**Who needs it and why**
- Teaching and synthesis laboratories boil, reflux and distil in 5 litre round-bottom flasks. Near solvents they can't use a flame.
- They need an electric heating mantle: a bench heater that cradles the lower half of the flask.

**What it must do**
- Bring 5 litres of water from 20 °C to the boil within 60 minutes.
- Let one hand set the heat anywhere from off to full. Show when the supply is on and when it is heating.
- Handle part fills down to 1 litre without heating the dry glass above the liquid.
- Hold up to three upright support rods, at the sides and the back, tightened by hand.
- After a bad spill, allow the heating part to be replaced and the rest kept.

**What it must fit**
- Flask: ISO 1773, 5 litres, 220 to 226 mm across, 60 N when full.
- Rods: 12 to 12.7 mm in diameter. Any one may carry 20 N straight down while the mantle stands empty, without tipping it.
- Supply: 230 V through a detachable cord, so an IEC 60320 C14 inlet.

**Limits**
- At most 400 mm wide, 450 mm deep and 230 mm high, over everything that sticks out.
- At most 3 kg without the flask.
- Case and controls stay under 70 °C at full power.

**Safety and surroundings**
- If the flask boils dry, the heat goes off and stays off until someone resets it.
- A damaged heater must not leave touchable metal live.
- Indoor bench, 5 to 40 °C. Spills happen. The cold unit is wiped with water or 70% ethanol.

**Volume**
- 1,500 a year.

---

**Power, and where the liquid stands**

Heating 5 kg of water by 80 K takes 5 × 4,186 × 80 = 1.67 MJ. Over 60 minutes that is 465 W into the water, before losses. I choose 800 W, or 3.5 A at 230 V.

Part fills decide how the heat is divided. A single 800 W element over the whole bowl would heat dry glass at 1 litre. Two zones of 400 W avoid this. The lower one ends 56.5° up from the bottom of the bowl, a level that about 0.75 litre covers. The upper one ends at 82°, which needs about 2.3 litres. A rocker adds the upper zone to the lower.

**A bowl that fits 220 and 226 mm**

A hard bowl would have to be made for 226 mm, and a 220 mm flask would then stand 3 mm off it at the equator. I use a soft bowl of 112 mm radius. From the glass outward it has a knitted stainless screen, glass cloth, the heating cord and 17 mm of mineral wool. The largest flask presses the wool back by 1 mm.

Each element is 6.8 m of 3 mm glass-braided cord at 19.5 ohm/m: 230² / (19.5 × 6.8) = 399 W. It is sewn to and fro on the back of the cloth, with turns 5 mm apart. All four ends come out together on the side, well above the drain.

**Keeping the heat off the plastic**

The wool lies in a spun aluminium cover. With wool at 0.08 W/(m·K), 0.098 m² of mean area and 310 K across it, the loss is about 0.08 × 0.098 × 310 / 0.017 = 143 W. Air has to carry that away. It enters through 24 slots in the base, 28 cm² in all, rises round the cover and leaves under the case's rim. The gap to the case is over 4 mm, except at twelve upright lugs on the rim ring. These stand 2.4 mm below the rim and stop a push from closing the air gap.

**Hanging the heater instead of standing it on the base**

If the heater stood on the base, the base could not come off alone, and the flask's weight would bear on a slotted plastic floor. So the cover hangs in the case on three stainless supports, bolted under steel ledges behind the rod clamps. Cover, wool, elements, screen and rim ring form one cartridge. To change it, the base comes off, then the regulator, whose heat sink reaches in to a radius of 124 mm, below a cover of 135 mm. Then six nuts come out, and the leads and the cut-out's head are released.

**Rod clamps on a thin plastic wall**

A hand-tightened M5 screw at 1 N·m pushes with about 1 / (0.2 × 0.005) = 1,000 N. A thread in plastic would creep under that. Each rod instead stands in a vee groove in the case, under a stainless bracket of 2 mm sheet. Four rivets tie the bracket to a steel plate behind the groove, so the plastic is only squeezed. The screw's tip reaches a 12 mm rod with 1.5 mm of travel left.

The feet are placed for the rods. The nearest tipping line runs 86 mm from the axis, and a side rod stands 80 mm outside it. With its weight taken on the axis, the empty 25 N mantle therefore tips at 25 × 86 / 80 = 27 N.

**Setting the heat**

A phase-angle dimmer would chop every half wave and need a filter. I switch whole mains cycles with a triac, over a period of about 10 s. At full power that period holds 8 kJ, which moves 5 litres by only 0.4 K, so the liquid evens it out. One knob turns 300°, and a switch on its potentiometer opens both poles at off. A clear lamp shows the supply and an amber one shows heating.

**When it boils dry, leaks or breaks**

A capillary cut-out opens by 500 °C and is reset by hand. Its bulb lies between two turns of the lower element, touching both, because that zone heats at either setting. Both poles are fused in the inlet. Screen and cover are earthed to a stud on the rear support, so a broken element that touches them can't leave them live. Only a touch near its live end blows a 5 A fuse: halfway along, 230 V / 66 ohm is 3.5 A, and even with the other zone's 1.7 A on top the fuse holds. The laboratory's residual-current breaker has to clear the rest. A spill leaves by an 8 mm drain in the cover and runs off the base's raised centre into the slots.

**Processes for 1,500 a year**

A two-sided steel mould for a case this wide is hard to justify at this volume. Case and base are vacuum formed from 2.5 mm flame-retardant polypropylene, then routed and drilled. That asks for draft, round corners and no undercuts. Screws don't hold in such a wall, so the base carries nine brass bushes.

Brackets, backing plates, supports and rim ring are laser cut and bent. The cover is spun. The knob and the wing heads are small enough to mould. The fascia is laser cut from polycarbonate sheet, the heat sink sawn from extrusion and the circuit board etched. Cloth and wool are shaped over domes. Cord, screen mesh, cut-out, inlet, switches, lamps, feet and fasteners are bought.

**Order of assembly**

1. Rivet brackets and backing plates through the case; start the wing screws; fit the inlet.
2. Sew the elements to the cloth.
3. Rivet the supports to the cover. Add wool, heater bowl, cut-out bulb, screen and rim ring.
4. Lower the cartridge into the upturned case and tighten its six nuts. Fit the cut-out's head.
5. Fit regulator, fascia, knob, lamps and rocker, and connect the wiring.
6. Fit feet and bushes to the base, nest it in the skirt and drive nine screws.

**Check against the brief**

The model that follows doesn't have the two further cut-outs asked for below, and this holds up its release.

- **Boil in 60 minutes:** to be tested. With 143 W lost through the wool, 1.67 MJ / 657 W is 42 minutes, before losses from the flask's upper half.
- **Setting and lamps:** both lamps are there; that the knob covers everything from off to full is to be tested.
- **Part fills to 1 litre:** met with the lower zone alone. Nothing stops a user from adding the upper zone below 2.3 litres, and the cut-out does not sense that zone, whose cords could then pass the 550 °C that the cloth stands. The instructions tell the user to leave it off there. Protection against a slip is missed: that zone needs its own manual-reset cut-out, and room in the case for its head, and a place for its bulb, have to be worked out.
- **Flasks of 220 to 226 mm:** the opening is 236 mm, so all pass. How well both extremes seat is to be tested.
- **60 N flask:** to be tested. Each support takes 20 N over a 55 mm lever, besides its share of the heater's own weight. With both ends held from turning, a 16 × 1.2 mm neck would see 550 N·mm / 3.84 mm³ = 143 MPa. If the foot could turn and slide freely, that would double and pass the yield of annealed 304. The neck is the weak spot of the load path, so the supports are 2 mm thick: even with free ends, 1,100 / (16 × 2² / 6) is then 103 MPa, though more heat reaches the plastic.
- **Rods of 12 to 12.7 mm, 20 N:** the sizes fit, the load isn't shown. Tipping starts near 27 N, but the rod itself adds about 10 N a metre in 12.7 mm steel, and the centre of mass may lie off the axis. Both have to be worked out, and the feet moved outward if need be. The rods lean in by 1°, with the draft of their grooves.
- **Replaceable heater:** met only in part. The regulator must come out first. Its three nylon screws are reached through 7.2 mm holes in the fascia, which gather dirt; without them each change would also cost a glued fascia. The cut-out goes too, as its bulb is sewn into the heater. The screen is open, so a large spill does soak the wool. May the cut-outs count as part of the heater?
- **Size:** met at 343 × 390 × 203 mm, against 400 × 450 × 230; wing screws turned crosswise and backed right out add up to 15 mm.
- **Mass:** met at 2.54 kg of the 3 allowed; the two further cut-outs will add about 0.12 kg.
- **Under 70 °C:** in doubt. To warm by only 30 K, air taking 143 W must pass the slots at 1.5 m/s; a 0.18 m rise draws at most √(2 × 9.8 × 0.18 × 15 / 313) = 0.4 m/s. Larger air passages or thicker wool have to be worked out, then tested at full power in a 40 °C room.
- **Boil-dry cut-off:** not met with the heat turned down. In an empty bowl the cords come near 600 °C at full power, but at a quarter of it, still a gentle boil, radiation alone would leave them at about (600 + 273) / √2 = 617 K, or 344 °C. An empty bowl on the lower zone alone may stay below the trip point too. A lower trip point alone won't do, as the cords reach 450 °C under a filled flask at full power. A further manual-reset cut-out must sense the glass at the bottom of the bowl, clear of the cords, and let the user set it above the liquid's boiling point; room in the case for its head and knob, and a seat for its bulb, have to be worked out too. That it trips after a gentle boil, and not while liquid is left, is to be tested.
- **No live metal:** earth path and fuses are provided; earth resistance is to be tested on every unit. The buyer has yet to say whether every laboratory has a residual-current breaker; if not, the mantle needs its own.
- **C14 inlet:** met; it is rated 10 A and carries 3.5 A.
- **Near solvents:** there is no flame, but cords at 450 °C can light ethanol vapour, which ignites at about 363 °C. Which solvents will be used, and with what ventilation, is a question for the buyer.
- **Wiping:** the outer materials suit water and, but for the knob, 70% ethanol. That can crack ABS under stress, and the knob is pressed on its shaft: a wiping test must clear it, or it becomes nylon. The unit must never be immersed.

design.py (build123d, millimetres) builds the pieces and their assembly, and ends with product, the parts list, where each made piece names the folder of its shop programs. Part 1 of 2:

FILE: design.py
"""Heating mantle for a 5 litre round-bottom flask: 230 V, 800 W in two zones."""

from functools import cache
from math import cos, degrees, radians, sin, tan

from build123d import *


# Case. Angles run anticlockwise from the control pod; widths and radii hold at the skirt's edge.
WALL = 2.5
SKIRT_Z, SKIRT_R, SKIRT_DRAFT = 30, 157.5, 2
STEP_Z, STEP_H = 45, 4
DRUM_R, DRUM_DRAFT, SHOULDER_Z = 155.5, 4, 197
CROWN_R, CROWN_Z, MOUTH_R = 122, 203, 118
DISH_R, DISH_Z = 112, 197  # formed shut, then routed out
DRUM_BLEND, TOP_R, EDGE_R, ROOT_R, SIDE_DRAFT = 6, 5, 4, 1.5, 4.5
PAD_ANGLES = (-60, 60, 180)
PAD_R, PAD_W, PAD_TOP = 166, 65, 136
GROOVE_R, GROOVE_DRAFT, GROOVE_FLANK, GROOVE_BLEND = 160.5, 1, 35, 3  # seats a laboratory rod of 12 to 12.7
POD_W, POD_TOP, POD_SLOPE = 123, 112, 24
PANEL_R, PANEL_Z, RECESS, RECESS_PLAY, RECESS_RUN_OUT = 170.5, 76, 1.5, 0.6, 70  # the recess's top runs out flat enough to leave the tool
BOSS_ANGLE, BOSS_R, BOSS_W, BOSS_TOP = 120, 172, 108, 94  # for the mains inlet and the cut-out
INLET_AT, CUTOUT_AT = (20, 37), (-28, 37)
SCREW_Y, PAD_SCREW_X, CHEEK_SCREW_X = 8.5, 20, 151
CLEAR_3, CLEAR_4, SINK_3, SKIRT_HOLE = 3.4, 4.5, 6.8, 5

# Base
RIM_Z, KNEE_Z, LOBE_Z, FLOOR_Z = 44, 25, 16.5, 14.5
BASE_PLAY, BASE_DRAFT, BASE_TUCK, LOBE_TUCK, CHEEK_PLAY, CHEEK_DRAFT = 1.5, 1, 20, 30, 0.7, 3
FLUTE_X, FLUTE_W, FLUTE_DEPTH = 28, 28, 1.5
DOME_R, DOME_H = 60, 5  # stiffens the floor
VENTS, VENT_R, VENT_L, VENT_W = 24, 86, 30, 4
INSERT_HOLE, INSERT_D, INSERT_L, INSERT_HEAD_D, INSERT_HEAD_H = 5.6, 5.8, 4, 7.5, 1.6
INSERT_NOSE, INSERT_PLAY = 0.6, 0.3  # chamfered ends lead the base in; the screws draw the soft skirt onto them
FOOT_D, FOOT_TIP_D, FOOT_H, FOOT_SEAT, FOOT_BOSS_D, FOOT_BOSS_DRAFT = 20, 17, 10, 2.8, 22, 10
FEET = ((0, 149), (97.5, 118), (-97.5, 118), (180, 130))  # angle, radius

# Rod clamps
BRACKET_L, BRACKET_Y = 66, 59
BRACKET_T = 2  # soft sheet of 1.2 would yield under the screw's 1000 N
BRACKET_W, BRACKET_TOP_W, BRACKET_CORNER = 55, 43, 2
CHANNEL_W, CHANNEL_H = 14, 13  # inside
RIVET_X, RIVET_YS, RIVET_D, RIVET_HOLE = 15, (-15.5, 24.5), 3.2, 3.3
RIVET_SPOTS = [(side * RIVET_X, y) for side in (-1, 1) for y in RIVET_YS]
BACKING_T, BACKING_W, BACKING_ENDS, BACKING_BEND, BACKING_APEX = 2, 42, (-22.5, 31.5), 3, 5
LEDGE_W, LEDGE_R, STUD_D, STUD_R, STUD_X = 10, 143.5, 3, 149, 16  # two ledges of each backing plate carry the cartridge
WING_Y, CLINCH_HOLE, WING_PITCH = 10.5, 6.4, 0.8
WING_L, WING_TOP_L, WING_W, WING_TIP_W, WING_H, WING_SHOULDER, WING_NOTCH = 29, 21, 14, 6, 13.5, 5, 3
COLLAR_D, COLLAR_H, STUD_SUNK, STUD_L = 9, 1, 4.5, 12

# Controls
FASCIA_W, FASCIA_TOP_W, FASCIA_H, FASCIA_T = 104, 94, 59, 0.5
LAMP_SPOTS, LAMP_HOLE, LENS_D, LENS_H, LAMP_DEPTH, LAMP_TAB_X = ((-37, 15), (-17, 15)), 10, 13.5, 4, 24, 2.8
DIAL, POT_HOLE, LAMP_CLEAR, SCREW_CLEAR = (20, 1), 10.3, 11.5, 7.2  # the regulator's screws come out through the fascia
TICK_FIRST, TICK_STEP, TICK_FROM, TICK_SHORT, TICK_LONG, TICK_W, TICK_DEPTH = 72, 12, 16, 19, 21.5, 0.45, 0.3
TICKS = [(0, TICK_SHORT)] + [(TICK_FIRST + k * TICK_STEP, TICK_SHORT if k % 2 else TICK_LONG) for k in range(19)]
KNOB_D, KNOB_DRAFT, KNOB_H, KNOB_SKIRT, BAR_W, BAR_BLEND, KNOB_LIFT = 35, 6, 22, 10, 8, 6, 1
KNOB_WALL, HUB_D, HUB_Z = 2, 9.5, 5
KNOB_SET, KNOB_TURN = 147, 300  # clockwise from off, which is at the bottom
SHAFT_D, SHAFT_FLAT, SHAFT_L, FLAT_L, KNOB_GRIP = 6, 4.5, 20, 9, 0.2  # 6 mm D shaft
FLAT_TURN = KNOB_TURN / 2 - 90  # from the pointer to the flat, which at mid travel faces left, away from the track's pins
POT_D, POT_H, BUSH_D, BUSH_L = 20, 20, 10, 8  # potentiometer with the mains switch on its back
POT_PINS = [(-12.5, y) for y in (-5, 0, 5)]  # anticlockwise end, wiper, clockwise end
SWITCH_PINS = [(x, y) for y in (-3.5, 3.5) for x in (3.5, -3.5)]  # live in and out, neutral in and out
ROCKER_AT, ROCKER_RIM, ROCKER_CUT, ROCKER_DEPTH, ROCKER_TILT = (153.5, 33.5), (15, 33), (11, 30), 16, 12
ROCKER_W, ROCKER_L, ROCKER_TABS, CUT_R = 8.5, 26, (0, -10), 1.5
INLET_CUT, INLET_T, INLET_DEPTH, INLET_SCREW_X = (27.5, 32), 3, 24, 20  # IEC 60320 C14
INLET_PINS = {"L": (7, 3), "N": (-7, 3), "PE": (0, 7)}
TAB_L, EARTH_LEAD = 8, 3  # the earth pin makes first

# Heater cartridge
BOWL_R, BOWL_Z, FLASK_NEWTONS = 112, 186, 60  # takes an ISO 1773 flask of 223
MESH_T, MESH_WIRE, MESH_WALES, MESH_TWIST, GATHER_R, HEM_H = 0.6, 0.5, 120, 0.7, 14, 16  # twist: degrees a mm
CLOTH_T, RIB_H, BED_BLEND, WOOL_T = 1, 1, 4, 17  # the wool is a 20 mm blanket as packed
VOLTS, CORD_D, CORD_OHMS = 230, 3, 19.5  # heating cord, ohms a metre; each zone is 6.8 m and 400 W
TURN_STEP, ZONE_SPLIT, ZONE_GAP = 2.5, 58, 3  # degrees from the bottom
BULB_TURNS, BULB_GAP = 2, 3  # the cut-out's bulb fills a gap two turns down the lower zone, which heats at both I and II
LOWER_ZONE, UPPER_ZONE = (-1, 16), (1, 10)  # side of the split, turns
LANE, TAIL_END = 7, 2.5  # turns double back 7 mm before the lane of the tails, which end 2.5 degrees from the split
COVER_R, COVER_T, COVER_CONE, COVER_BLEND, DRAIN_D = 134, 0.8, 45, 50, 8  # inside
RING_T, RING_IN, RING_OUT, RING_BEND, LUG_W = 0.6, 125, 133.5, 0.8, 14
SPACER_LUGS, SPACER_LUG_R, SPACER_LUG_H = 12, 123.5, 6
RIVET_LUGS, RIVET_LUG_H, RING_RIVET_DROP, RING_TURN = 6, 12, 6, 10
LEG_T, LEG_W, LEG_NECK, LEG_TIP_R, LEG_KNEE_R, LEG_STRAIGHT = 2, 44, 16, 161.5, 139, 6
LEG_FORK, FORK_DEPTH, FORK_R, LEG_SLOT = 22, 8, 3, (6, 3.6)
LEG_Z, LEG_SEAT, LEG_RIVETS = RIM_Z + 0.3, 30, ((0, -12), (0, -23))
EARTH_Y, TIE_Y, TIE_BRIDGE, TIE_SLOT = 14, 30, 6, (6, 2)  # up the support from its knee
LEAD_ANGLE, PROBE_ANGLE, LEAD_BORE, PROBE_BORE, GROMMET_HOLE = -85, 165, 20, 8, 14  # ways of the cold leads and the capillary
CUTOUT_SIZE, CUTOUT_SCREW_Y, RESET_HOLE = (32, 38, 28), 14, 6
CUTOUT_TABS = {"cutout_in": (9, -8), "cutout_out": (-9, -8), "cutout_earth": (9, 12)}
BULB_D, BULB_L, CAPILLARY_D, CAPILLARY_BEND = 3, 70, 1.5, 5
LOCK_4, NUT_4, EARTH_TAG = 0.9, 3.2, 0.8  # heights of spring washer, nut and ring terminal

# Regulator. The board's origin lies on the knob's axis; its parts face inward.
BOARD_W, BOARD_H, BOARD_T, PIN_HOLE, SWITCH_HOLE = 60, 78, 1.6, 1.1, 1.6
SINK_L, SINK_H, SINK_T, SINK_Y, FIN_T, FIN_XS = 22, 32, 2.5, -26, 1.4, (7, 13, 21)  # 95 cm2, 12 K/W for the triac's 3 W
SINK_HOLES = [(side * 17, SINK_Y) for side in (-1, 1)]
BOARD_HOLES = SINK_HOLES + [(23, 24)]
TRIAC_Y, TRIAC_TAB, TRIAC_PINS = -28, 1.3, [(x, -10.5) for x in (5.2, 0, -5.2)]

BELOW = (Align.CENTER, Align.CENTER, Align.MAX)
ABOVE = (Align.CENTER, Align.CENTER, Align.MIN)


def slope(angle):
    return tan(radians(angle))


def facing(angle, r, z, lean):
    """A place on a wall that leans in by lean: x across, y up the wall, z out of it."""
    return Rot(0, 0, angle) * Pos(0, -r, z) * Rot(90 - lean, 0, 0)


def on_bowl(r, angle):
    """Radius and height on a sphere about the flask's centre, angle from the bottom."""
    return r * sin(radians(angle)), BOWL_Z - r * cos(radians(angle))


POD_FACE_R = PANEL_R + (RECESS - FASCIA_T) / cos(radians(POD_SLOPE))
POD_R = POD_FACE_R + (PANEL_Z - STEP_Z) * slope(POD_SLOPE) + (STEP_Z - SKIRT_Z) * slope(SKIRT_DRAFT)
PANEL_T = FASCIA_T + WALL
NEST = WALL + BASE_PLAY + (RIM_Z - SKIRT_Z) * slope(SKIRT_DRAFT)  # from the skirt's edge in to the base's rim
BED_R = BOWL_R + MESH_T + RIB_H + CLOTH_T
BED_TOP, CORD_R = BOWL_Z + BED_BLEND, BED_R - RIB_H + CORD_D / 2
SEAT_R = CORD_R + CORD_D / 2
BULB_LEVEL = ZONE_SPLIT - (ZONE_GAP + BULB_GAP) / 2 - (BULB_TURNS - 1) * TURN_STEP
COVER_TOP, COVER_Z, COVER_FLAT = BED_TOP + CLOTH_T, BOWL_Z - COVER_R, COVER_R * slope(COVER_CONE / 2)
LEDGE_Z = LEG_Z + LEG_T + BACKING_T / 2
HEM_R, RING_Z = COVER_R + COVER_T + MESH_T, COVER_TOP + MESH_T

PADS = [facing(a, PAD_R, SKIRT_Z, SKIRT_DRAFT) for a in PAD_ANGLES]
CHEEKS = {side: facing(90 * side, POD_W / 2, SKIRT_Z, SIDE_DRAFT) for side in (-1, 1)}
PAD_SCREWS = [pad * Pos(side * PAD_SCREW_X, SCREW_Y) for pad in PADS for side in (-1, 1)]
POD_SCREWS = [facing(0, POD_R, SKIRT_Z, SKIRT_DRAFT) * Pos(0, SCREW_Y)]
POD_SCREWS += [cheek * Pos(-side * CHEEK_SCREW_X, SCREW_Y) for side, cheek in CHEEKS.items()]
BRACKETS = [pad * Pos(0, BRACKET_Y) for pad in PADS]
PAD_RIVETS = [bracket * Pos(spot) for bracket in BRACKETS for spot in RIVET_SPOTS]
WINGS = [bracket * Pos(0, WING_Y, CHANNEL_H + BRACKET_T) for bracket in BRACKETS]
PANEL = facing(0, PANEL_R, PANEL_Z, POD_SLOPE)
RECESS_FLOOR = PANEL * Pos(0, 0, -FASCIA_T)
LAMPS = [PANEL * Pos(spot) for spot in LAMP_SPOTS]
SPINDLE = PANEL * Pos(DIAL)
KNOB = SPINDLE * Rot(0, 0, 180 - KNOB_SET)
BOARD = SPINDLE * Pos(0, 0, -PANEL_T - POT_H) * Rot(0, 180, 0)
BOARD_SCREWS = [RECESS_FLOOR * Pos(DIAL) * Pos(-x, y) for x, y in BOARD_HOLES]
SPACER_SCREWS = [BOARD * Pos(*spot, BOARD_T + SINK_T * (spot in SINK_HOLES)) for spot in BOARD_HOLES]
ROCKER = CHEEKS[-1] * Pos(ROCKER_AT)
INLET, CUTOUT = (facing(BOSS_ANGLE, BOSS_R, SKIRT_Z, SKIRT_DRAFT) * Pos(spot) for spot in (INLET_AT, CUTOUT_AT))
INLET_SCREWS = [INLET * Pos(side * INLET_SCREW_X, 0) for side in (-1, 1)]
FLIP = Rot(180, 0, 0)
CUTOUT_SCREWS = [CUTOUT * Pos(0, side * CUTOUT_SCREW_Y) for side in (-1, 1)]
CONE = facing(0, COVER_FLAT, COVER_Z, COVER_CONE - 90) * Pos(0, 0, COVER_T)
RING = Pos(0, 0, RING_Z) * Rot(0, 0, RING_TURN)
RING_RIVETS = [facing(RING_TURN + k * 360 / RIVET_LUGS, HEM_R + RING_T, RING_Z - RING_RIVET_DROP, 0) for k in range(RIVET_LUGS)]
FOOT_PLACES = [Rot(0, 0, angle) * Pos(0, -r, FOOT_H) for angle, r in FEET]
LEG_KNEE = facing(0, LEG_KNEE_R, LEG_Z + LEG_T / 2, COVER_CONE)
LEG_HEAD = CONE * Pos(0, Plane(CONE).to_local_coords(LEG_KNEE.position).Y)
LEG_RIVET_PLACES = [Rot(0, 0, a) * LEG_HEAD * Pos(*spot, LEG_T) for a in PAD_ANGLES for spot in LEG_RIVETS]
LEG_BACKS = [Rot(0, 0, a) * LEG_KNEE * Pos(0, 0, -LEG_T / 2) * Rot(0, 180, 0) for a in PAD_ANGLES]
EARTH = LEG_BACKS[2] * Pos(0, EARTH_Y)
STUD_SPOTS = [(side * STUD_X, -STUD_R, LEG_Z) for side in (-1, 1)]
STUDS = [Rot(0, 0, a) * Pos(spot) * FLIP for a in PAD_ANGLES for spot in STUD_SPOTS]
HEATER = Rot(0, 0, LEAD_ANGLE)  # the elements' ends lie toward its -y
LEAD_EXIT, PROBE_EXIT = EXITS = [facing(a, *on_bowl(COVER_R + COVER_T, level), level - 90)
                                 for a, level in ((LEAD_ANGLE, ZONE_SPLIT), (PROBE_ANGLE, BULB_LEVEL))]
CASE_HOLES = [(SKIRT_HOLE, PAD_SCREWS + POD_SCREWS), (RIVET_HOLE, PAD_RIVETS), (CLEAR_3, INLET_SCREWS), (POT_HOLE, [SPINDLE]), (LAMP_HOLE, LAMPS),
              (CLEAR_4, CUTOUT_SCREWS), (RESET_HOLE, [CUTOUT])]
COVER_HOLES = [(RIVET_HOLE, LEG_RIVET_PLACES + RING_RIVETS), (GROMMET_HOLE, EXITS)]
WOOL_HOLES = [(LEAD_BORE, LEAD_EXIT), (PROBE_BORE, PROBE_EXIT)]


def mirrored(half):
    """A closed outline from its right half."""
    return half + [(-x, y) for x, y in reversed(half) if x]


def fascia_outline(taller=0):
    top_w = FASCIA_TOP_W - taller * (FASCIA_W - FASCIA_TOP_W) / FASCIA_H
    return mirrored([(FASCIA_W / 2, -FASCIA_H / 2), (top_w / 2, FASCIA_H / 2 + taller)])


def turned(half, blend, inset):
    """A round form from its outline, with blended corners, set in by inset."""
    with BuildPart() as form:
        with BuildSketch(Plane.XZ) as section:
            Polygon(*mirrored(half), align=None)
            fillet(section.vertices(), blend)
            offset(amount=-inset)
            split(bisect_by=Plane.YZ)
        revolve(axis=Axis.Z)
    return form.part


def lobe(side, front, blend, inset, groove=None):
    """A pad or pod toward -y, from its side outline (radius, z) and front outline (half width, z)."""
    with BuildPart() as form:
        with BuildSketch(Plane.YZ) as outline:
            Polygon(*[(-r, z) for r, z in side], (-MOUTH_R, side[-1][1]), (-MOUTH_R, side[0][1]), align=None)
            fillet([v for v in outline.vertices() if v.X < -MOUTH_R - 1 and abs(v.Y - side[0][1]) > 1], blend)
            offset(amount=-inset)
        extrude(amount=POD_W, both=True)
        with BuildSketch(Plane.XZ):
            Polygon(*mirrored(front), align=None)
            offset(amount=-inset)
        extrude(amount=2 * POD_R, both=True, mode=Mode.INTERSECT)
        edges = form.edges().filter_by_position(Axis.Y, -2 * POD_R, -MOUTH_R - 2 * WALL)
        fillet([e for e in edges if abs(e.center().X) > 1 and abs(e.center().Z - side[0][1]) > 2 * WALL], EDGE_R - inset)
        if groove:
            with BuildSketch(Plane(groove * Pos(0, 0, -inset / cos(radians(GROOVE_FLANK))) * Rot(90, 0, 0))) as vee:
                Polygon(*mirrored([(0, 0), (CHANNEL_W, CHANNEL_W * slope(GROOVE_FLANK))]), align=None)
                fillet(vee.vertices().sort_by(Axis.Y)[0], GROOVE_BLEND + inset)
            plain = form.part
            cutter = extrude(amount=PAD_TOP, both=True, mode=Mode.SUBTRACT)
            lips = new_edges(plain, cutter, combined=form.part).filter_by_position(Axis.X, -CHANNEL_W, CHANNEL_W)
            fillet([e for e in lips if abs(e.center().Z - side[0][1]) > 2 * WALL], EDGE_R - inset)
    return form.part


def blended(drum, lobes, inset, low, high):
    """The drum with its lobes, their roots blended between two heights."""
    with BuildPart() as form:
        add(drum)
        for angle, shape in lobes:
            plain, placed = form.part, Rot(0, 0, angle) * shape
            add(placed)
            fillet(new_edges(plain, placed, combined=form.part).filter_by_position(Axis.Z, low, high), ROOT_R + inset)
    return form.part


@cache
def case_form(inset):
    """The case as a solid that runs on below the skirt: its outside, or at inset WALL the forming tool."""
    def wall(r, top):
        return [(r - (z - SKIRT_Z) * slope(SKIRT_DRAFT), z) for z in (0, top)]

    def cheeks(width):
        return [(width / 2 - (z - SKIRT_Z) * slope(SIDE_DRAFT), z) for z in (0, CROWN_Z)]

    shoulder_r = DRUM_R - (SHOULDER_Z - STEP_Z - STEP_H) * slope(DRUM_DRAFT)
    drum = turned([wall(SKIRT_R, -SKIRT_Z)[1], wall(SKIRT_R, STEP_Z)[1], (DRUM_R, STEP_Z + STEP_H),
                   (shoulder_r, SHOULDER_Z), (CROWN_R, CROWN_Z), (DISH_R, DISH_Z)], DRUM_BLEND, inset)
    pad = lobe(wall(PAD_R, PAD_TOP), cheeks(PAD_W), TOP_R, inset, facing(0, GROOVE_R, SKIRT_Z, GROOVE_DRAFT))
    pod = lobe(wall(POD_R, STEP_Z) + [(POD_FACE_R - (POD_TOP - PANEL_Z) * slope(POD_SLOPE), POD_TOP)], cheeks(POD_W), TOP_R, inset)
    boss = lobe(wall(BOSS_R, BOSS_TOP), cheeks(BOSS_W), TOP_R, inset)
    with BuildPart() as form:
        add(blended(drum, [(0, pod), (BOSS_ANGLE, boss)] + [(a, pad) for a in PAD_ANGLES], inset, 2 * WALL, CROWN_Z))
        for rise in (0, RECESS + 0.1):
            with BuildSketch(Plane(RECESS_FLOOR).offset(rise - inset)):
                Polygon(*fascia_outline(rise * (slope(RECESS_RUN_OUT) - 1)), align=None)
                offset(amount=RECESS_PLAY + inset * slope(45 / 2) + rise)
        loft(ruled=True, mode=Mode.SUBTRACT)
    return form.part


@cache
def base_form(inset):
    """The base as a solid that runs on above its rim: its outside, or at inset WALL the forming tool."""
    def wall(r, top=PANEL_Z, bottom=LOBE_Z, tuck=LOBE_TUCK):
        knee = r - (RIM_Z - KNEE_Z) * slope(BASE_DRAFT)
        return [(r + (top - RIM_Z) * slope(BASE_DRAFT), top), (knee, KNEE_Z), (knee - (KNEE_Z - bottom) * slope(tuck), bottom)]

    def nested(r, width, groove=None):
        half = width / 2 - WALL - CHEEK_PLAY - (RIM_Z - SKIRT_Z) * slope(SIDE_DRAFT)
        return lobe(wall(r - NEST), [(half + (z - RIM_Z) * slope(CHEEK_DRAFT), z) for z in (0, POD_TOP)], DRUM_BLEND, inset, groove)

    drum = turned(wall(SKIRT_R - NEST, top=POD_TOP, bottom=FLOOR_Z, tuck=BASE_TUCK)[::-1], DRUM_BLEND, inset)
    groove_r = GROOVE_R - (RIM_Z - SKIRT_Z) * slope(GROOVE_DRAFT) - (WALL + BASE_PLAY) / cos(radians(GROOVE_FLANK))
    pad = nested(PAD_R, PAD_W, facing(0, groove_r, RIM_Z, -BASE_DRAFT))
    lobes = [(0, nested(POD_R, POD_W)), (BOSS_ANGLE, nested(BOSS_R, BOSS_W))] + [(a, pad) for a in PAD_ANGLES]
    with BuildPart() as form:
        add(blended(drum, lobes, inset, FLOOR_Z, PANEL_Z - 2 * WALL))
        with BuildSketch(Plane(facing(0, POD_R - NEST - FLUTE_DEPTH - inset, RIM_Z, -BASE_DRAFT))):
            with GridLocations(2 * FLUTE_X, 0, 2, 1):
                Rectangle(FLUTE_W + 2 * inset * slope(30 / 2), PANEL_Z)
        extrude(amount=FLUTE_DEPTH + 0.1, taper=-60, mode=Mode.SUBTRACT)
        crown = [(DOME_R + 3 * DOME_H, -FLOOR_Z), (DOME_R + 3 * DOME_H, FLOOR_Z - DOME_H), (DOME_R, FLOOR_Z + DOME_H)]
        add(turned(crown, DRUM_BLEND, -inset), mode=Mode.SUBTRACT)
        with Locations(*FOOT_PLACES):
            add(turned([(FOOT_BOSS_D / 2, 0), (FOOT_BOSS_D / 2 + FLOOR_Z * slope(FOOT_BOSS_DRAFT), FLOOR_Z)], GROOVE_BLEND, inset))
    return form.part


def make_case():
    with BuildPart() as case:
        add(case_form(0))
        split(bisect_by=Plane.XY.offset(SKIRT_Z))
        add(case_form(WALL), mode=Mode.SUBTRACT)
        Cylinder(MOUTH_R, 2 * CROWN_Z, mode=Mode.SUBTRACT)
        for place, size in ((ROCKER, ROCKER_CUT), (INLET, INLET_CUT)):
            with BuildSketch(Plane(place)):
                RectangleRounded(*size, CUT_R)
            extrude(amount=WALL + 0.5, both=True, mode=Mode.SUBTRACT)
        for d, places in CASE_HOLES:
            with Locations(*places):
                Hole(d / 2, WALL + 1)
        with Locations(*BOARD_SCREWS):
            CounterSinkHole(CLEAR_3 / 2, SINK_3 / 2, WALL + 1, 90)
    return case.part


def make_base():
    with BuildPart() as base:
        add(base_form(0))
        split(bisect_by=Plane.XY.offset(RIM_Z), keep=Keep.BOTTOM)
        add(base_form(WALL), mode=Mode.SUBTRACT)
        with BuildSketch():
            with PolarLocations(VENT_R, VENTS):
                SlotOverall(VENT_L, VENT_W)
        extrude(amount=RIM_Z, mode=Mode.SUBTRACT)
        with Locations(*FOOT_PLACES):
            Hole(CLEAR_4 / 2, WALL + 1)
        with Locations(*PAD_SCREWS, *POD_SCREWS):
            Hole(INSERT_HOLE / 2, 4 * WALL)
    return base.part


def make_rod_bracket():
    side, t = (CHANNEL_W + BRACKET_T) / 2, BRACKET_T
    with BuildPart() as bracket:
        with BuildSketch(Plane.XZ):
            with BuildLine():
                FilletPolyline(*mirrored([(BRACKET_W, t / 2), (side, t / 2), (side, CHANNEL_H + t / 2)]), radius=1.5 * t)
            trace(line_width=t)
        extrude(amount=BRACKET_L, both=True)
        with BuildSketch() as outline:
            Polygon(*mirrored([(BRACKET_W / 2, -BRACKET_L / 2), (BRACKET_TOP_W / 2, BRACKET_L / 2)]), align=None)
            fillet(outline.vertices(), BRACKET_CORNER)
        extrude(amount=2 * CHANNEL_H, both=True, mode=Mode.INTERSECT)
        with Locations(*RIVET_SPOTS):
            Hole(RIVET_HOLE / 2)
        with Locations((0, WING_Y)):
            Hole(CLINCH_HOLE / 2)
    return bracket.part


def ridge_x(y):
    """Half width of the vee in a backing plate, at a height on the bracket: the groove gets shallower upward."""
    depth = PAD_R - GROOVE_R - (BRACKET_Y + y) * slope(SKIRT_DRAFT - GROOVE_DRAFT)
    return depth / slope(GROOVE_FLANK) + (WALL + BACKING_T / 2) * slope(GROOVE_FLANK / 2)


def ledge_line():
    """Middle line of a ledge, as (radius, z): from the backing plate's lower end down the wall, then inward."""
    start = (facing(0, PAD_R, SKIRT_Z, SKIRT_DRAFT) * Pos(0, BRACKET_Y + BACKING_ENDS[0], -WALL - BACKING_T / 2)).position
    return [(-start.Y, start.Z), ((start.Z - LEDGE_Z) * slope(SKIRT_DRAFT) - start.Y, LEDGE_Z), (LEDGE_R, LEDGE_Z)]


def make_backing_plate():
    """Lies behind the groove and takes the rivets, so that the clamp only squeezes the plastic. Its ledges carry the cartridge"""
    with BuildPart() as ledges:
        ledge = strip(ledge_line(), BACKING_T, BACKING_BEND, LEDGE_W)
        with GridLocations(2 * STUD_X, 0, 2, 1):
            add(ledge)
        with Locations(*STUD_SPOTS):
            Hole(STUD_D / 2)
    t, z = BACKING_T, -WALL - BACKING_T / 2
    with BuildPart() as plate:
        for y in BACKING_ENDS:
            with BuildSketch(Plane.XZ.offset(-y)):
                with BuildLine():
                    FilletPolyline(*mirrored([(BACKING_W / 2, z), (ridge_x(y), z), (0, z - ridge_x(y) * slope(GROOVE_FLANK))]),
                                   radius=[r + t / 2 for r in (BACKING_BEND, BACKING_APEX, BACKING_BEND)])
                trace(line_width=t)
        loft(ruled=True)
        with Locations(*RIVET_SPOTS):
            Hole(RIVET_HOLE / 2)
        add(BRACKETS[0].inverse() * Rot(0, 0, PAD_ANGLES[0]) * ledges.part)
    return plate.part


def make_wing_stud():
    """Hexagon bolt, drawn with the underside of its head at z = 0, which lies STUD_SUNK up in the wing head."""
    with BuildPart() as stud:
        with BuildSketch():
            RegularPolygon(4, 6, major_radius=False, rotation=30)
        extrude(amount=3.5)
        Cylinder(2.5, STUD_L, align=BELOW)
        chamfer(stud.edges().sort_by(Axis.Z)[0], 0.6)
    return stud.part


def wing_form():
    top = COLLAR_H + WING_H
    with BuildPart() as wing:
        for z, less in ((COLLAR_H, 0), (top, WING_TIP_W / 2 - 1)):
            with BuildSketch(Plane.XY.offset(z)):
                tip = WING_TIP_W / 2 - less
                Polygon(*mirrored([(tip, -WING_L / 2), (WING_W / 2 - less, 0), (tip, WING_L / 2)]), align=None)
        loft(ruled=True)
        with BuildSketch(Plane.YZ):
            Polygon(*mirrored([(WING_L / 2, 0), (WING_L / 2 - 0.3, WING_SHOULDER), (WING_TOP_L / 2, top), (0, top - WING_NOTCH)]), align=None)
        extrude(amount=WING_W, both=True, mode=Mode.INTERSECT)
        fillet(wing.edges().filter_by_position(Axis.Z, COLLAR_H + 0.1, top), 0.7)
    return wing.part


def wing_pockets():
    """The wings are cored from below"""
    with BuildPart() as pockets:
        with BuildSketch(Plane.XY.offset(COLLAR_H)):
            Polygon(*mirrored([(3, 5.7), (1.7, 11)]), align=None)
            mirror(about=Plane.XZ)
        extrude(amount=10, taper=5)
    return pockets.part


def make_wing_head():
    with BuildPart() as head:
        add(wing_form())
        Cylinder(COLLAR_D / 2, COLLAR_H, align=ABOVE)
        add([wing_pockets(), Pos(0, 0, STUD_SUNK) * make_wing_stud()], mode=Mode.SUBTRACT)
    return head.part


def make_fascia():
    with BuildPart() as fascia:
        with BuildSketch():
            Polygon(*fascia_outline(), align=None)
            with Locations(*LAMP_SPOTS):
                Circle(LAMP_CLEAR / 2, mode=Mode.SUBTRACT)
            with Locations(DIAL):
                Circle(POT_HOLE / 2, mode=Mode.SUBTRACT)
            with Locations(*[Pos(DIAL) * Pos(-x, y) for x, y in BOARD_HOLES]):
                Circle(SCREW_CLEAR / 2, mode=Mode.SUBTRACT)
        extrude(amount=FASCIA_T)
        with BuildSketch(Plane.XY.offset(FASCIA_T)):
            for angle, reach in TICKS:
                with Locations(Pos(DIAL) * Rot(0, 0, -angle) * Pos(0, -(TICK_FROM + reach) / 2)):
                    Rectangle(TICK_W, reach - TICK_FROM)
        extrude(amount=-TICK_DEPTH, mode=Mode.SUBTRACT)
    return fascia.part


def knob_form(inset):
    with BuildPart() as form:
        with BuildSketch():
            Circle(KNOB_D / 2 - inset)
        extrude(amount=KNOB_H - inset, taper=KNOB_DRAFT)
        with BuildSketch(Plane.XZ) as scoops:
            Polygon((KNOB_D, KNOB_SKIRT - 2), (BAR_W / 2 + 2, KNOB_SKIRT + 1), (BAR_W / 2 - 1, KNOB_H + 5), (KNOB_D, KNOB_H + 5), align=None)
            fillet(scoops.vertices().sort_by(Axis.Y)[1], BAR_BLEND)
            offset(amount=inset)
            mirror(about=Plane.YZ)
        extrude(amount=KNOB_D, both=True, mode=Mode.SUBTRACT)
        if not inset:
            fillet([e for e in form.faces().filter_by(GeomType.CONE)[0].edges() if e.center().Z > KNOB_SKIRT - 1]
                   + form.edges().filter_by(Axis.Y).group_by(Axis.Z)[-1], 1)
            with Locations((0, KNOB_D / 4, KNOB_H)):  # pointer
                Box(0.8, KNOB_D / 2, 0.4, align=BELOW, mode=Mode.SUBTRACT)
    return form.part


def knob_hollow():
    """The room inside the knob, round its hub and in the hub's D bore, whose four ribs are crushed by the shaft"""
    r, rib, shaft_end = SHAFT_D / 2, 0.5, SHAFT_L - PANEL_T - KNOB_LIFT
    back = rib - KNOB_GRIP / 2
    with BuildPart() as hollow:
        add(knob_form(KNOB_WALL))
        with Locations((0, 0, HUB_Z)):
            Cone(HUB_D / 2, HUB_D / 2 + 0.4, KNOB_H, align=ABOVE, mode=Mode.SUBTRACT)
        Cone(r + 0.4, r + 0.2, shaft_end - FLAT_L + 1, align=ABOVE)
        with BuildSketch(Rot(0, 0, FLAT_TURN)):
            Circle(r + 0.25)
            with Locations((0, SHAFT_FLAT + 0.25)):
                Rectangle(2 * SHAFT_D, SHAFT_D, mode=Mode.SUBTRACT)
        extrude(amount=shaft_end, taper=0.6)
        with BuildSketch(Pos(0, 0, shaft_end) * Rot(0, 0, FLAT_TURN)):
            with Locations(*[(side * r / 2, SHAFT_FLAT - r + back) for side in (-1, 1)], *PolarLocations(r + back, 2, 225, 180)):
                Circle(rib)
        extrude(amount=1 - FLAT_L, mode=Mode.SUBTRACT)
        Cone(1.45, 1.2, KNOB_H - KNOB_WALL, align=ABOVE)
    return hollow.part


def make_knob():
    with BuildPart() as knob:
        add(knob_form(0))
        add(knob_hollow(), mode=Mode.SUBTRACT)
    return knob.part


def make_earth_screen():
    """Knitted wire, gathered at the bottom and hemmed over the cover's rim."""
    blend = RING_Z - BOWL_Z
    with BuildLine() as meridian:
        RadiusArc((0, BOWL_Z - BOWL_R), (BOWL_R, BOWL_Z), -BOWL_R)
        RadiusArc((BOWL_R, BOWL_Z), (BOWL_R + blend, RING_Z), blend)
        Line((BOWL_R + blend, RING_Z), (RING_IN + 2, RING_Z))
    path = meridian.wire()
    wire = Wire.make_polygon([(-MESH_WIRE / 2, 0, 0), (MESH_WIRE / 2, 0, 0), (0, 0, 0.25)])
    stations = [(s, path @ (s / path.length), path % (s / path.length)) for s in range(GATHER_R - 1, int(path.length), 2)]
    places = [facing(MESH_TWIST * s, p.X, p.Y, 90 + heading.get_angle(Vector(1, 0))) for s, p, heading in stations]
    front, back = (Solid.make_loft([place * Pos(0, 0, 0.02 - depth) * wire for place in places]) for depth in (MESH_T / 2, MESH_T))
    strands = [place * strand for strand in (front, back.mirror(Plane.YZ)) for place in PolarLocations(0, MESH_WALES)]
    with BuildPart() as ends:
        with BuildSketch(Plane.XZ) as section:
            with Locations((0, BOWL_Z)):
                Circle(BOWL_R + MESH_T)
                Circle(BOWL_R, mode=Mode.SUBTRACT)
            Rectangle(GATHER_R, BOWL_Z, align=Align.MIN, mode=Mode.INTERSECT)
            Polygon((RING_IN, COVER_TOP), (HEM_R - MESH_T, COVER_TOP), (HEM_R - MESH_T, RING_Z - HEM_H),
                    (HEM_R, RING_Z - HEM_H), (HEM_R, RING_Z), (RING_IN, RING_Z), align=None)
            fillet(section.vertices().group_by(Axis.Y)[-1].sort_by(Axis.X)[-1], 1)
        revolve(axis=Axis.Z)
        with Locations(*RING_RIVETS):
            Hole(RIVET_HOLE / 2, 2)
    return Part([*ends.solids(), *strands])


def bed_section(rise):
    """Half section of all that lies behind the carrier, grown by rise toward the flask."""
    with BuildSketch(mode=Mode.PRIVATE) as bed:
        Rectangle(COVER_R, BED_TOP + rise, align=Align.MIN)
        with Locations((0, BOWL_Z)):
            Circle(BED_R - rise, mode=Mode.SUBTRACT)
            Rectangle(BED_R - rise, BED_R, align=Align.MIN, mode=Mode.SUBTRACT)
        fillet(bed.vertices().group_by(Axis.Y)[-1].sort_by(Axis.X)[0], BED_BLEND + rise - 0.1)
        with Locations(*[on_bowl(CORD_R, angle) for angle in turns(LOWER_ZONE) + turns(UPPER_ZONE)]):
            Circle(CORD_D / 2 + rise)
    return bed.sketch


def make_carrier():
    """Knitted glass cloth. Each rib is a turn of cord, sewn in; cloth and braid keep the coil 1.7 from the earthed screen."""
    with BuildPart() as carrier:
        with BuildSketch(Plane.XZ):
            add(bed_section(CLOTH_T))
            add(bed_section(0), mode=Mode.SUBTRACT)
        revolve(axis=Axis.Z)
    return carrier.part


def turns(zone):
    """The angle from the bottom of each turn of an element, away from the split; those below the bulb make room for it."""
    side, count = zone
    even = [ZONE_SPLIT + side * (ZONE_GAP / 2 + k * TURN_STEP) for k in range(count)]
    return [angle - (BULB_GAP - TURN_STEP) * (angle < BULB_LEVEL) for angle in even]


def on_carrier(angle, around):
    r, z = on_bowl(CORD_R, angle)
    return Vector(0, -r, z).rotate(Axis.Z, around)


def along_turn(angle, length):
    """The degrees round the bowl that a length takes up in the turn at that angle."""
    return degrees(length / on_bowl(CORD_R, angle)[0])


def cord_path(zone):
    """To and fro round the back of the carrier, then along the lane, so that all four ends lie together, well above the bowl's bottom."""
    side, angles = zone[0], turns(zone)
    ends = [side * (-1) ** k * along_turn(angle, LANE) for k, angle in enumerate(angles + angles[-1:])]
    with BuildLine(mode=Mode.PRIVATE) as path:
        for k, (angle, start, end) in enumerate(zip(angles, ends, ends[1:])):
            turn = ThreePointArc(*[on_carrier(angle, around) for around in (start, 180, end)])
            if angle != angles[-1]:
                TangentArc(turn @ 1, on_carrier(angles[k + 1], end), tangent=turn % 1)
        for angle in (angles[-1] - side * degrees(LANE / CORD_R), ZONE_SPLIT + side * TAIL_END):
            turn = TangentArc(turn @ 1, on_carrier(angle, 0), tangent=turn % 1)
    return path.wire()


def round_stock(path, d):
    with BuildPart() as stock:
        with BuildSketch(Plane(path @ 0, z_dir=path % 0)):
            Circle(d / 2)
        sweep(path=path)
    return stock.part


def make_lower_element():
    return round_stock(cord_path(LOWER_ZONE), CORD_D)


def make_upper_element():
    return round_stock(cord_path(UPPER_ZONE), CORD_D)


def cover_section(grow):
    """Half section of the room inside the cover, grown outward: a bowl that ends in a cone and a flat sump."""
    knee = BOWL_Z - COVER_FLAT
    with BuildSketch(mode=Mode.PRIVATE) as room:
        Polygon(*mirrored([(COVER_FLAT, COVER_Z), (COVER_R, knee), (COVER_R, CROWN_Z)]), align=None)
        for z, blend in ((COVER_Z, COVER_BLEND), (knee, COVER_R)):
            fillet(room.vertices().filter_by_position(Axis.Y, z - 0.1, z + 0.1), blend)
        offset(amount=grow)
        Rectangle(SKIRT_R, COVER_TOP, align=Align.MIN, mode=Mode.INTERSECT)
    return room.sketch


def dome(r, top):
    """A ball about the flask's centre that runs on straight above its equator."""
    with BuildPart() as form:
        with BuildSketch(Plane.XZ):
            with BuildLine():
                RadiusArc((0, BOWL_Z - r), (r, BOWL_Z), -r)
                Polyline((r, BOWL_Z), (r, top), (0, top), (0, BOWL_Z - r))
            make_face()
        revolve(axis=Axis.Z)
    return form.part


def make_insulation():
    """Soft wool behind the cords: the bowl gives to a flask of 220 to 226"""
    with BuildPart() as insulation:
        add(dome(SEAT_R + WOOL_T, BED_TOP))
        add(dome(SEAT_R, BED_TOP), mode=Mode.SUBTRACT)
        for d, place in WOOL_HOLES:
            with Locations(place):
                Hole(d / 2, 2 * WOOL_T)
    return insulation.part


def make_cover():
    """A spill leaves by the drain, far from all wiring, and runs off the base's dome through its vents."""
    with BuildPart() as cover:
        with BuildSketch(Plane.XZ):
            add(cover_section(COVER_T))
            add(cover_section(0), mode=Mode.SUBTRACT)
        revolve(axis=Axis.Z)
        Hole(DRAIN_D / 2)
        for d, places in COVER_HOLES:
            with Locations(*places):
                Hole(d / 2, 4)
    return cover.part


def strip(points, t, inside_r, width):
    """A bent strip along its middle line of (radius, z), toward -y."""
    with BuildPart() as bent:
        with BuildSketch(Plane.YZ):
            with BuildLine():
                FilletPolyline(*[(-r, z) for r, z in points], radius=inside_r + t / 2)
            trace(line_width=t)
        extrude(amount=width / 2, both=True)
    return bent.part


def make_rim_ring():
    """Clamps the edges of screen and carrier. Its upright lugs stand 2 clear of the case's rim, and keep a push from closing the air gap."""
    middle, half = (RING_IN + RING_OUT) / 2, RING_T / 2
    with BuildPart() as ring:
        with BuildSketch():
            Circle(RING_OUT)
            Circle(RING_IN, mode=Mode.SUBTRACT)
        extrude(amount=RING_T)
        for count, r, end in ((SPACER_LUGS, SPACER_LUG_R, SPACER_LUG_H), (RIVET_LUGS, HEM_R + half, -RIVET_LUG_H)):
            lug = strip([(middle, half), (r, half), (r, end)], RING_T, RING_BEND, LUG_W)
            with PolarLocations(0, count):
                add(lug)
        with Locations(*[RING.inverse() * place for place in RING_RIVETS]):
            Hole(RIVET_HOLE / 2, 1)
    return ring.part


def leg_line():
    """Middle line of a support: tip of its foot, knee, head and the end of its seat on the cover."""
    places = (Pos(0, LEG_KNEE_R - LEG_TIP_R) * LEG_KNEE, LEG_KNEE, LEG_HEAD * Pos(0, 0, LEG_T / 2), LEG_HEAD * Pos(0, -LEG_SEAT, LEG_T / 2))
    return [(-place.position.Y, place.position.Z) for place in places]


def leg_outline(start, end):
    """A support laid flat along y from its knee, with the hole for an earth stud and the bridge for a cable tie."""
    _, knee, head, _ = map(Vector, leg_line())
    with BuildSketch(mode=Mode.PRIVATE) as outline:
        Polygon(*mirrored([(LEG_W / 2, start), (LEG_W / 2, LEG_STRAIGHT), (LEG_NECK / 2, (head - knee).length - LEG_STRAIGHT), (LEG_NECK / 2, end)]),
                align=None)
        with Locations((0, EARTH_Y)):
            Circle(2, mode=Mode.SUBTRACT)
        with Locations((0, TIE_Y)), GridLocations(0, TIE_BRIDGE, 1, 2):
            SlotOverall(*TIE_SLOT, mode=Mode.SUBTRACT)
    return outline.sketch


def make_support():
    """Stainless, to keep the cover's heat from the plastic. Its foot is bolted under two ledges, and is the stop for the base's rim."""
    with BuildPart() as support:
        add(strip(leg_line(), LEG_T, LEG_T, LEG_W))
        extrude(LEG_KNEE * leg_outline(-LEG_W, COVER_R), LEG_W, both=True, mode=Mode.INTERSECT)
        with BuildSketch(Plane.XY.offset(LEG_Z)):
            with Locations((0, -LEG_TIP_R)):  # straddles the rod groove
                RectangleRounded(LEG_FORK, 2 * FORK_DEPTH, FORK_R)
            with Locations(*[spot[:2] for spot in STUD_SPOTS]):
                SlotOverall(*LEG_SLOT, rotation=90)
        extrude(amount=LEG_T, mode=Mode.SUBTRACT)
        with Locations(*[LEG_HEAD * Pos(spot) for spot in LEG_RIVETS]):
            Hole(RIVET_HOLE / 2, 2 * LEG_T)
    return support.part


def make_regulator_board():
    with BuildPart() as board:
        with BuildSketch():
            Rectangle(BOARD_W, BOARD_H)
            for d, spots in ((3.2, BOARD_HOLES + [(0, TRIAC_Y)]), (PIN_HOLE, POT_PINS + TRIAC_PINS), (SWITCH_HOLE, SWITCH_PINS)):
                with Locations(*spots):
                    Circle(d / 2, mode=Mode.SUBTRACT)
        extrude(amount=BOARD_T)
    return board.part


def make_heat_sink():
    with BuildPart() as sink:
        Box(2 * FIN_XS[-1] + FIN_T, SINK_L, SINK_T, align=ABOVE)
        with Locations(*[(side * x, 0) for x in FIN_XS for side in (-1, 1)]):
            Box(FIN_T, SINK_L, SINK_H, align=ABOVE)
        with Locations((0, -SINK_Y)), Locations((0, TRIAC_Y), *SINK_HOLES):
            Hole(CLEAR_3 / 2)
    return sink.part


# Bought units


def make_triac():
    """TO-220 with an insulated tab, its legs spread for creepage; drawn in the board's frame."""
    with BuildPart() as triac:
        with Locations((0, TRIAC_Y + 5, SINK_T)):
            Box(10.4, 15.6, TRIAC_TAB, align=ABOVE)
        with Locations((0, TRIAC_Y + 8.2, SINK_T)):
            Box(10.4, 9.2, 4.5, align=ABOVE)
        for x, y in TRIAC_PINS:
            with BuildSketch(Plane.XY.offset(SINK_T + 2.4)):
                Polygon((x / 2 - 0.4, TRIAC_Y + 12), (x / 2 + 0.4, TRIAC_Y + 12), (x + 0.4, y + 0.25), (x - 0.4, y + 0.25), align=None)
            extrude(amount=0.5)
            with Locations((x, y, SINK_T + 2.9)):
                Box(0.8, 0.5, 8.4, align=BELOW)
        with Locations((0, TRIAC_Y)):
            Hole(1.8)
    return triac.part


def make_potentiometer():
    """Its switch seats on the board at z = 0, the track's pins toward -x."""
    with BuildPart() as body:
        Cylinder(POT_D / 2, POT_H, align=ABOVE)
        with Locations((-POT_D / 2, 0, POT_H - 3)):
            Box(6.5, 14, 2)
        with Locations(*[(*spot, POT_H - 3) for spot in POT_PINS]):
            Box(0.5, 0.9, POT_H, align=BELOW)
        with Locations(*SWITCH_PINS):
            Box(1.3, 0.6, 3, align=BELOW)
        with Locations((0, 0, POT_H)):
            Cylinder(BUSH_D / 2, BUSH_L, align=ABOVE)
        chamfer(body.edges().sort_by(Axis.Z)[-1], 0.3)
        with Locations((0, 0, POT_H - 2)):
            Cylinder(SHAFT_D / 2 + 0.06, SHAFT_L, align=ABOVE, mode=Mode.SUBTRACT)
            Cylinder(BUSH_D / 2 + 0.2, 1.2, mode=Mode.SUBTRACT)
    return body.part


def make_potentiometer_shaft():
    with BuildPart() as shaft:
        with Locations((0, 0, POT_H + SHAFT_L)):
            Cylinder(SHAFT_D / 2, SHAFT_L + 2, align=BELOW)
        with Locations((0, 0, POT_H - 2)):  # wiper disc
            Cylinder(BUSH_D / 2, 1)
        chamfer(shaft.edges().sort_by(Axis.Z)[-1], 0.5)
        with Locations((0, SHAFT_FLAT, POT_H + SHAFT_L)):
            Box(SHAFT_D, SHAFT_D, FLAT_L, align=BELOW, mode=Mode.SUBTRACT)
    return shaft.part


def barbs(reach, panel, width):
    """Two snaps, along y, that spring out behind a panel, stepped for its scatter in thickness."""
    with BuildPart() as snaps:
        with BuildSketch(Plane.YZ):
            steps = [(reach - 0.1 + 0.4 * (k - back), 0.6 * (1 - k) - panel) for k in (2, 1, 0) for back in (0, 1)]
            Polygon((reach - 1, 0.6 - panel), (reach - 1, -panel - 8), *steps, align=None)
            mirror(about=Plane.YZ)
        extrude(amount=width / 2, both=True)
    return snaps.part


def make_lamp():
    with BuildPart() as lamp:
        with BuildSketch(Plane.XZ):
            r = LAMP_HOLE / 2 - 0.1
            Polygon((0, -LAMP_DEPTH), (r, -LAMP_DEPTH), (r, 0), (LENS_D / 2, 0), (LENS_D / 2, 1), (4, LENS_H), (0, LENS_H), align=None)
            with Locations(*[(0.8 * k, LENS_H) for k in range(1, 5)]):  # rings of the lens
                Rectangle(0.35, 0.35, rotation=45, mode=Mode.SUBTRACT)
        revolve(axis=Axis.Z)
        add(barbs(LAMP_HOLE / 2, PANEL_T, 2))
        with Locations(*[(side * LAMP_TAB_X, 0, -LAMP_DEPTH) for side in (-1, 1)]):
            Box(0.5, 2.8, TAB_L, align=BELOW)
    return lamp.part


def make_switch_housing():
    with BuildPart() as housing:
        with BuildSketch():
            RectangleRounded(*ROCKER_RIM, 1)
        extrude(amount=2)
        chamfer(housing.edges().group_by(Axis.Z)[-1], 0.6)
        with BuildSketch():
            RectangleRounded(ROCKER_CUT[0] - 0.2, ROCKER_CUT[1] - 0.2, CUT_R)
        extrude(amount=-ROCKER_DEPTH)
        Box(ROCKER_W + 0.4, ROCKER_L + 0.6, 12, mode=Mode.SUBTRACT)
        with Locations((0, 0, 1)):
            Cylinder(0.65, ROCKER_W + 1.6, rotation=(0, 90, 0), mode=Mode.SUBTRACT)
        add(barbs(ROCKER_CUT[1] / 2, WALL, 5))
        with Locations(*[(0, y, -ROCKER_DEPTH) for y in ROCKER_TABS]):
            Box(6.3, 0.8, TAB_L, align=BELOW)
    return housing.part


def make_switch_rocker():
    """Drawn level, about its pivot."""
    with BuildPart() as rocker:
        with BuildSketch(Plane.YZ):
            Circle(ROCKER_L / 2)
            with Locations((0, 42.5)):
                Circle(40, mode=Mode.SUBTRACT)
            with Locations((0, -2 - ROCKER_L / 2)):
                Rectangle(2 * ROCKER_L, ROCKER_L, mode=Mode.SUBTRACT)
        extrude(amount=ROCKER_W / 2, both=True)
        Cylinder(0.6, ROCKER_W + 1.4, rotation=(0, 90, 0))
    return rocker.part


def make_inlet():
    with BuildPart() as inlet:
        with BuildSketch():
            RectangleRounded(31, 36, 2)
            SlotCenterToCenter(2 * INLET_SCREW_X, 10)
        extrude(amount=INLET_T)
        with BuildSketch():
            RectangleRounded(INLET_CUT[0] - 0.4, INLET_CUT[1] - 0.4, 2.3)
        extrude(amount=-INLET_DEPTH)
        with BuildSketch(Plane.XY.offset(INLET_T)):
            Polygon(*mirrored([(12.3, -3.3), (12.3, 8.3), (7.3, 13.3)]), align=None)
        extrude(amount=-16.5, mode=Mode.SUBTRACT)
        for name, spot in INLET_PINS.items():
            with Locations((*spot, -14)):
                Box(2, 4, 12.5 + EARTH_LEAD * (name == "PE"), align=ABOVE)
        with Locations(*[(x, y, -INLET_DEPTH) for x, y in INLET_PINS.values()]):
            Box(0.8, 6.3, TAB_L, align=BELOW)
        with BuildSketch(Plane.XY.offset(INLET_T)):  # fuse drawer
            with Locations((0, -10.2)):
                Rectangle(24, 8)
                Rectangle(23, 7, mode=Mode.SUBTRACT)
        extrude(amount=-1.5, mode=Mode.SUBTRACT)
        with Locations(*[(side * INLET_SCREW_X, 0, INLET_T) for side in (-1, 1)]):
            CounterSinkHole(CLEAR_3 / 2, SINK_3 / 2, counter_sink_angle=90)
    return inlet.part


def make_thermal_cutout():
    """Switch head of the limiter, its face on z = 0. The reset pin is pressed through a hole in the case."""
    with BuildPart() as cutout:
        Box(*CUTOUT_SIZE, align=BELOW)
        fillet(cutout.edges().filter_by(Axis.Z), 3)
        with Locations(*[(*spot, -CUTOUT_SIZE[2]) for spot in CUTOUT_TABS.values()]):
            Box(0.8, 6.3, TAB_L, align=BELOW)
        with GridLocations(0, 2 * CUTOUT_SCREW_Y, 1, 2):
            Hole(2, 8)
        Hole(RESET_HOLE / 2, 3)
        Cylinder(2, 3, align=BELOW)
    return cutout.part


def capillary_path():
    """From the bulb out through wool and cover, then above the inlet's terminals to the top of the switch head."""
    start = Rot(0, 0, PROBE_ANGLE + along_turn(BULB_LEVEL, CAPILLARY_BEND)) * Pos(on_carrier(BULB_LEVEL, 0))
    head = Plane(CUTOUT * Pos(0, CUTOUT_SIZE[1] / 2, 4 - WALL - CUTOUT_SIZE[2]))
    with BuildLine(mode=Mode.PRIVATE) as path:
        bend = TangentArc(start.position, (PROBE_EXIT * Pos(0, 0, CORD_R + CAPILLARY_BEND - COVER_R - COVER_T)).position, tangent=-Plane(start).x_dir)
        out = Line(bend @ 1, bend @ 1 + (bend % 1) * WOOL_T)
        Spline(out @ 1, facing((PROBE_ANGLE + BOSS_ANGLE) / 2, COVER_R - 4, POD_TOP - 8, 0).position, head.origin, tangents=(out % 1, -head.y_dir))
    return path.wire()


def make_cutout_sensor():
    """Bent to the bowl and sewn in between two turns of the lower element, touching both."""
    first = PROBE_ANGLE + along_turn(BULB_LEVEL, CAPILLARY_BEND)
    arc = ThreePointArc(*[on_carrier(BULB_LEVEL, first + along_turn(BULB_LEVEL, k * BULB_L / 2)) for k in range(3)])
    with BuildPart() as bulb:
        add([round_stock(arc, BULB_D), round_stock(capillary_path(), CAPILLARY_D)])
    return bulb.part


def make_grommet():
    with BuildPart() as grommet:
        Cylinder(GROMMET_HOLE / 2, 1)
        with Locations((0, 0, 1.25), (0, 0, -1.25)):
            Cylinder(GROMMET_HOLE / 2 + 1.5, 1.5)
        Hole(GROMMET_HOLE / 2 - 2)
    return grommet.part


def make_foot():
    with BuildPart() as foot:
        Cone(FOOT_TIP_D / 2, FOOT_D / 2, FOOT_H, align=BELOW)
        fillet(foot.edges().sort_by(Axis.Z)[0], 1)
        with Locations(Pos(0, 0, -FOOT_H) * FLIP):
            CounterBoreHole(2.15, 4.5, FOOT_H - FOOT_SEAT)
    return foot.part


def make_pan_screw(d, length, head_d, head_h):
    with BuildPart() as screw:
        with BuildSketch(Plane.XZ) as section:
            Polygon((0, -length), (d / 2 - 0.4, -length), (d / 2, 0.4 - length), (d / 2, 0),
                    (head_d / 2, 0), (head_d / 2, head_h), (0, head_h), align=None)
            fillet(section.vertices().group_by(Axis.Y)[-1].sort_by(Axis.X)[-1], head_h / 2)
        revolve(axis=Axis.Z)
        with Locations((0, 0, head_h)), PolarLocations(0, 2, angular_range=180):
            Box(d, d / 4, head_h, mode=Mode.SUBTRACT)
    return screw.part


def make_sunk_screw(length):
    with BuildPart() as screw:
        Cylinder(1.5, length, align=BELOW)
        Cone(1.5, 3.36, 1.86, align=BELOW)
        with BuildSketch():
            RegularPolygon(1, 6, major_radius=False)
        extrude(amount=-1.3, mode=Mode.SUBTRACT)
    return screw.part


def make_nut(d, flats, height, collar=0):
    with BuildPart() as nut:
        with BuildSketch():
            RegularPolygon(flats / 2, 6, major_radius=False)
        extrude(amount=height)
        Cylinder(flats / 2 - 0.3, height + collar, align=ABOVE)
        Hole(d / 2)
    return nut.part


def make_sleeve(bore, outside, height):
    with BuildPart() as sleeve:
        Cylinder(outside / 2, height, align=ABOVE)
        Hole(bore / 2)
    return sleeve.part

def make_clinch_stud(d, length):
    with BuildPart() as stud:
        Cylinder(d / 2, length, align=ABOVE)
        chamfer(stud.edges().sort_by(Axis.Z)[-1], 0.12 * d)
    return stud.part


def make_press_nut(d, head_d, head_h, shank_d, shank_l, nose=0):
    with BuildPart() as nut:
        Cylinder(head_d / 2, head_h, align=ABOVE)
        Cylinder(shank_d / 2, shank_l, align=BELOW)
        if nose:
            chamfer(nut.edges().sort_by(Axis.Z)[0], nose)
        Hole(d / 2)
    return nut.part


def make_rivet(grip):
    """Blind rivet as set, the mandrel's stub left in it."""
    r = RIVET_D / 2
    with BuildPart() as rivet:
        with BuildSketch(Plane.XZ):
            with BuildLine():
                Polyline((1, 1.3), (1, -1), (0, -1), (0, -grip - 4.5), (r - 0.4, -grip - 4.5), (2.3, -grip - 1), (2.3, -grip), (r, -grip),
                         (r, 0), (3.35, 0), (3.35, 0.45))
                RadiusArc((1, 1.3), (3.35, 0.45), 6)
            make_face()
        revolve(axis=Axis.Z)
    return rivet.part


def at(place, x=0, y=0, z=0):
    return [round(v, 3) for v in (place * Pos(x, y, z)).position]


def way(place, x=0, y=0, z=1):
    return [round(v, 5) for v in (place * Pos(x, y, z)).position - place.position]


def copies(piece, count, first=1):
    return [f"{piece}-{first + k}" for k in range(count)]


def behind(place, depth):
    return place * Pos(0, 0, -depth) * FLIP


if __name__ == "__main__":
    bracket, wing_head, wing_stud = make_rod_bracket(), make_wing_head(), make_wing_stud()
    clinch_nut = make_press_nut(5, 8.7, 2, CLINCH_HOLE, 0.9)
    insert = make_press_nut(4, INSERT_HEAD_D, INSERT_HEAD_H, INSERT_D, INSERT_L, INSERT_NOSE)
    long_rivet = make_rivet(BRACKET_T + WALL + BACKING_T)
    leg_rivet, ring_rivet = make_rivet(LEG_T + COVER_T), make_rivet(RING_T + MESH_T + COVER_T)
    backing, washer_4, spacer = make_backing_plate(), make_sleeve(4.3, 9, 0.8), make_nut(3, 5.5, POT_H)
    lock_4, stud, grommet = make_sleeve(4.1, 7.6, LOCK_4), make_clinch_stud(STUD_D, 10), make_grommet()
    locknut_3, locknut_4, nut_4 = make_nut(3, 5.5, 2.4, 1.6), make_nut(4, 7, NUT_4, 1.8), make_nut(4, 7, NUT_4)
    case_screw, screw_4, spacer_screw = make_pan_screw(4, 8, 8, 3.1), make_pan_screw(4, 12, 8, 3.1), make_pan_screw(3, 10, 5.6, 2.4)
    board_screw, inlet_screw = make_sunk_screw(8), make_sunk_screw(12)
    lamp, support, foot = make_lamp(), make_support(), make_foot()
    triac_bolt = BOARD * Pos(0, TRIAC_Y)
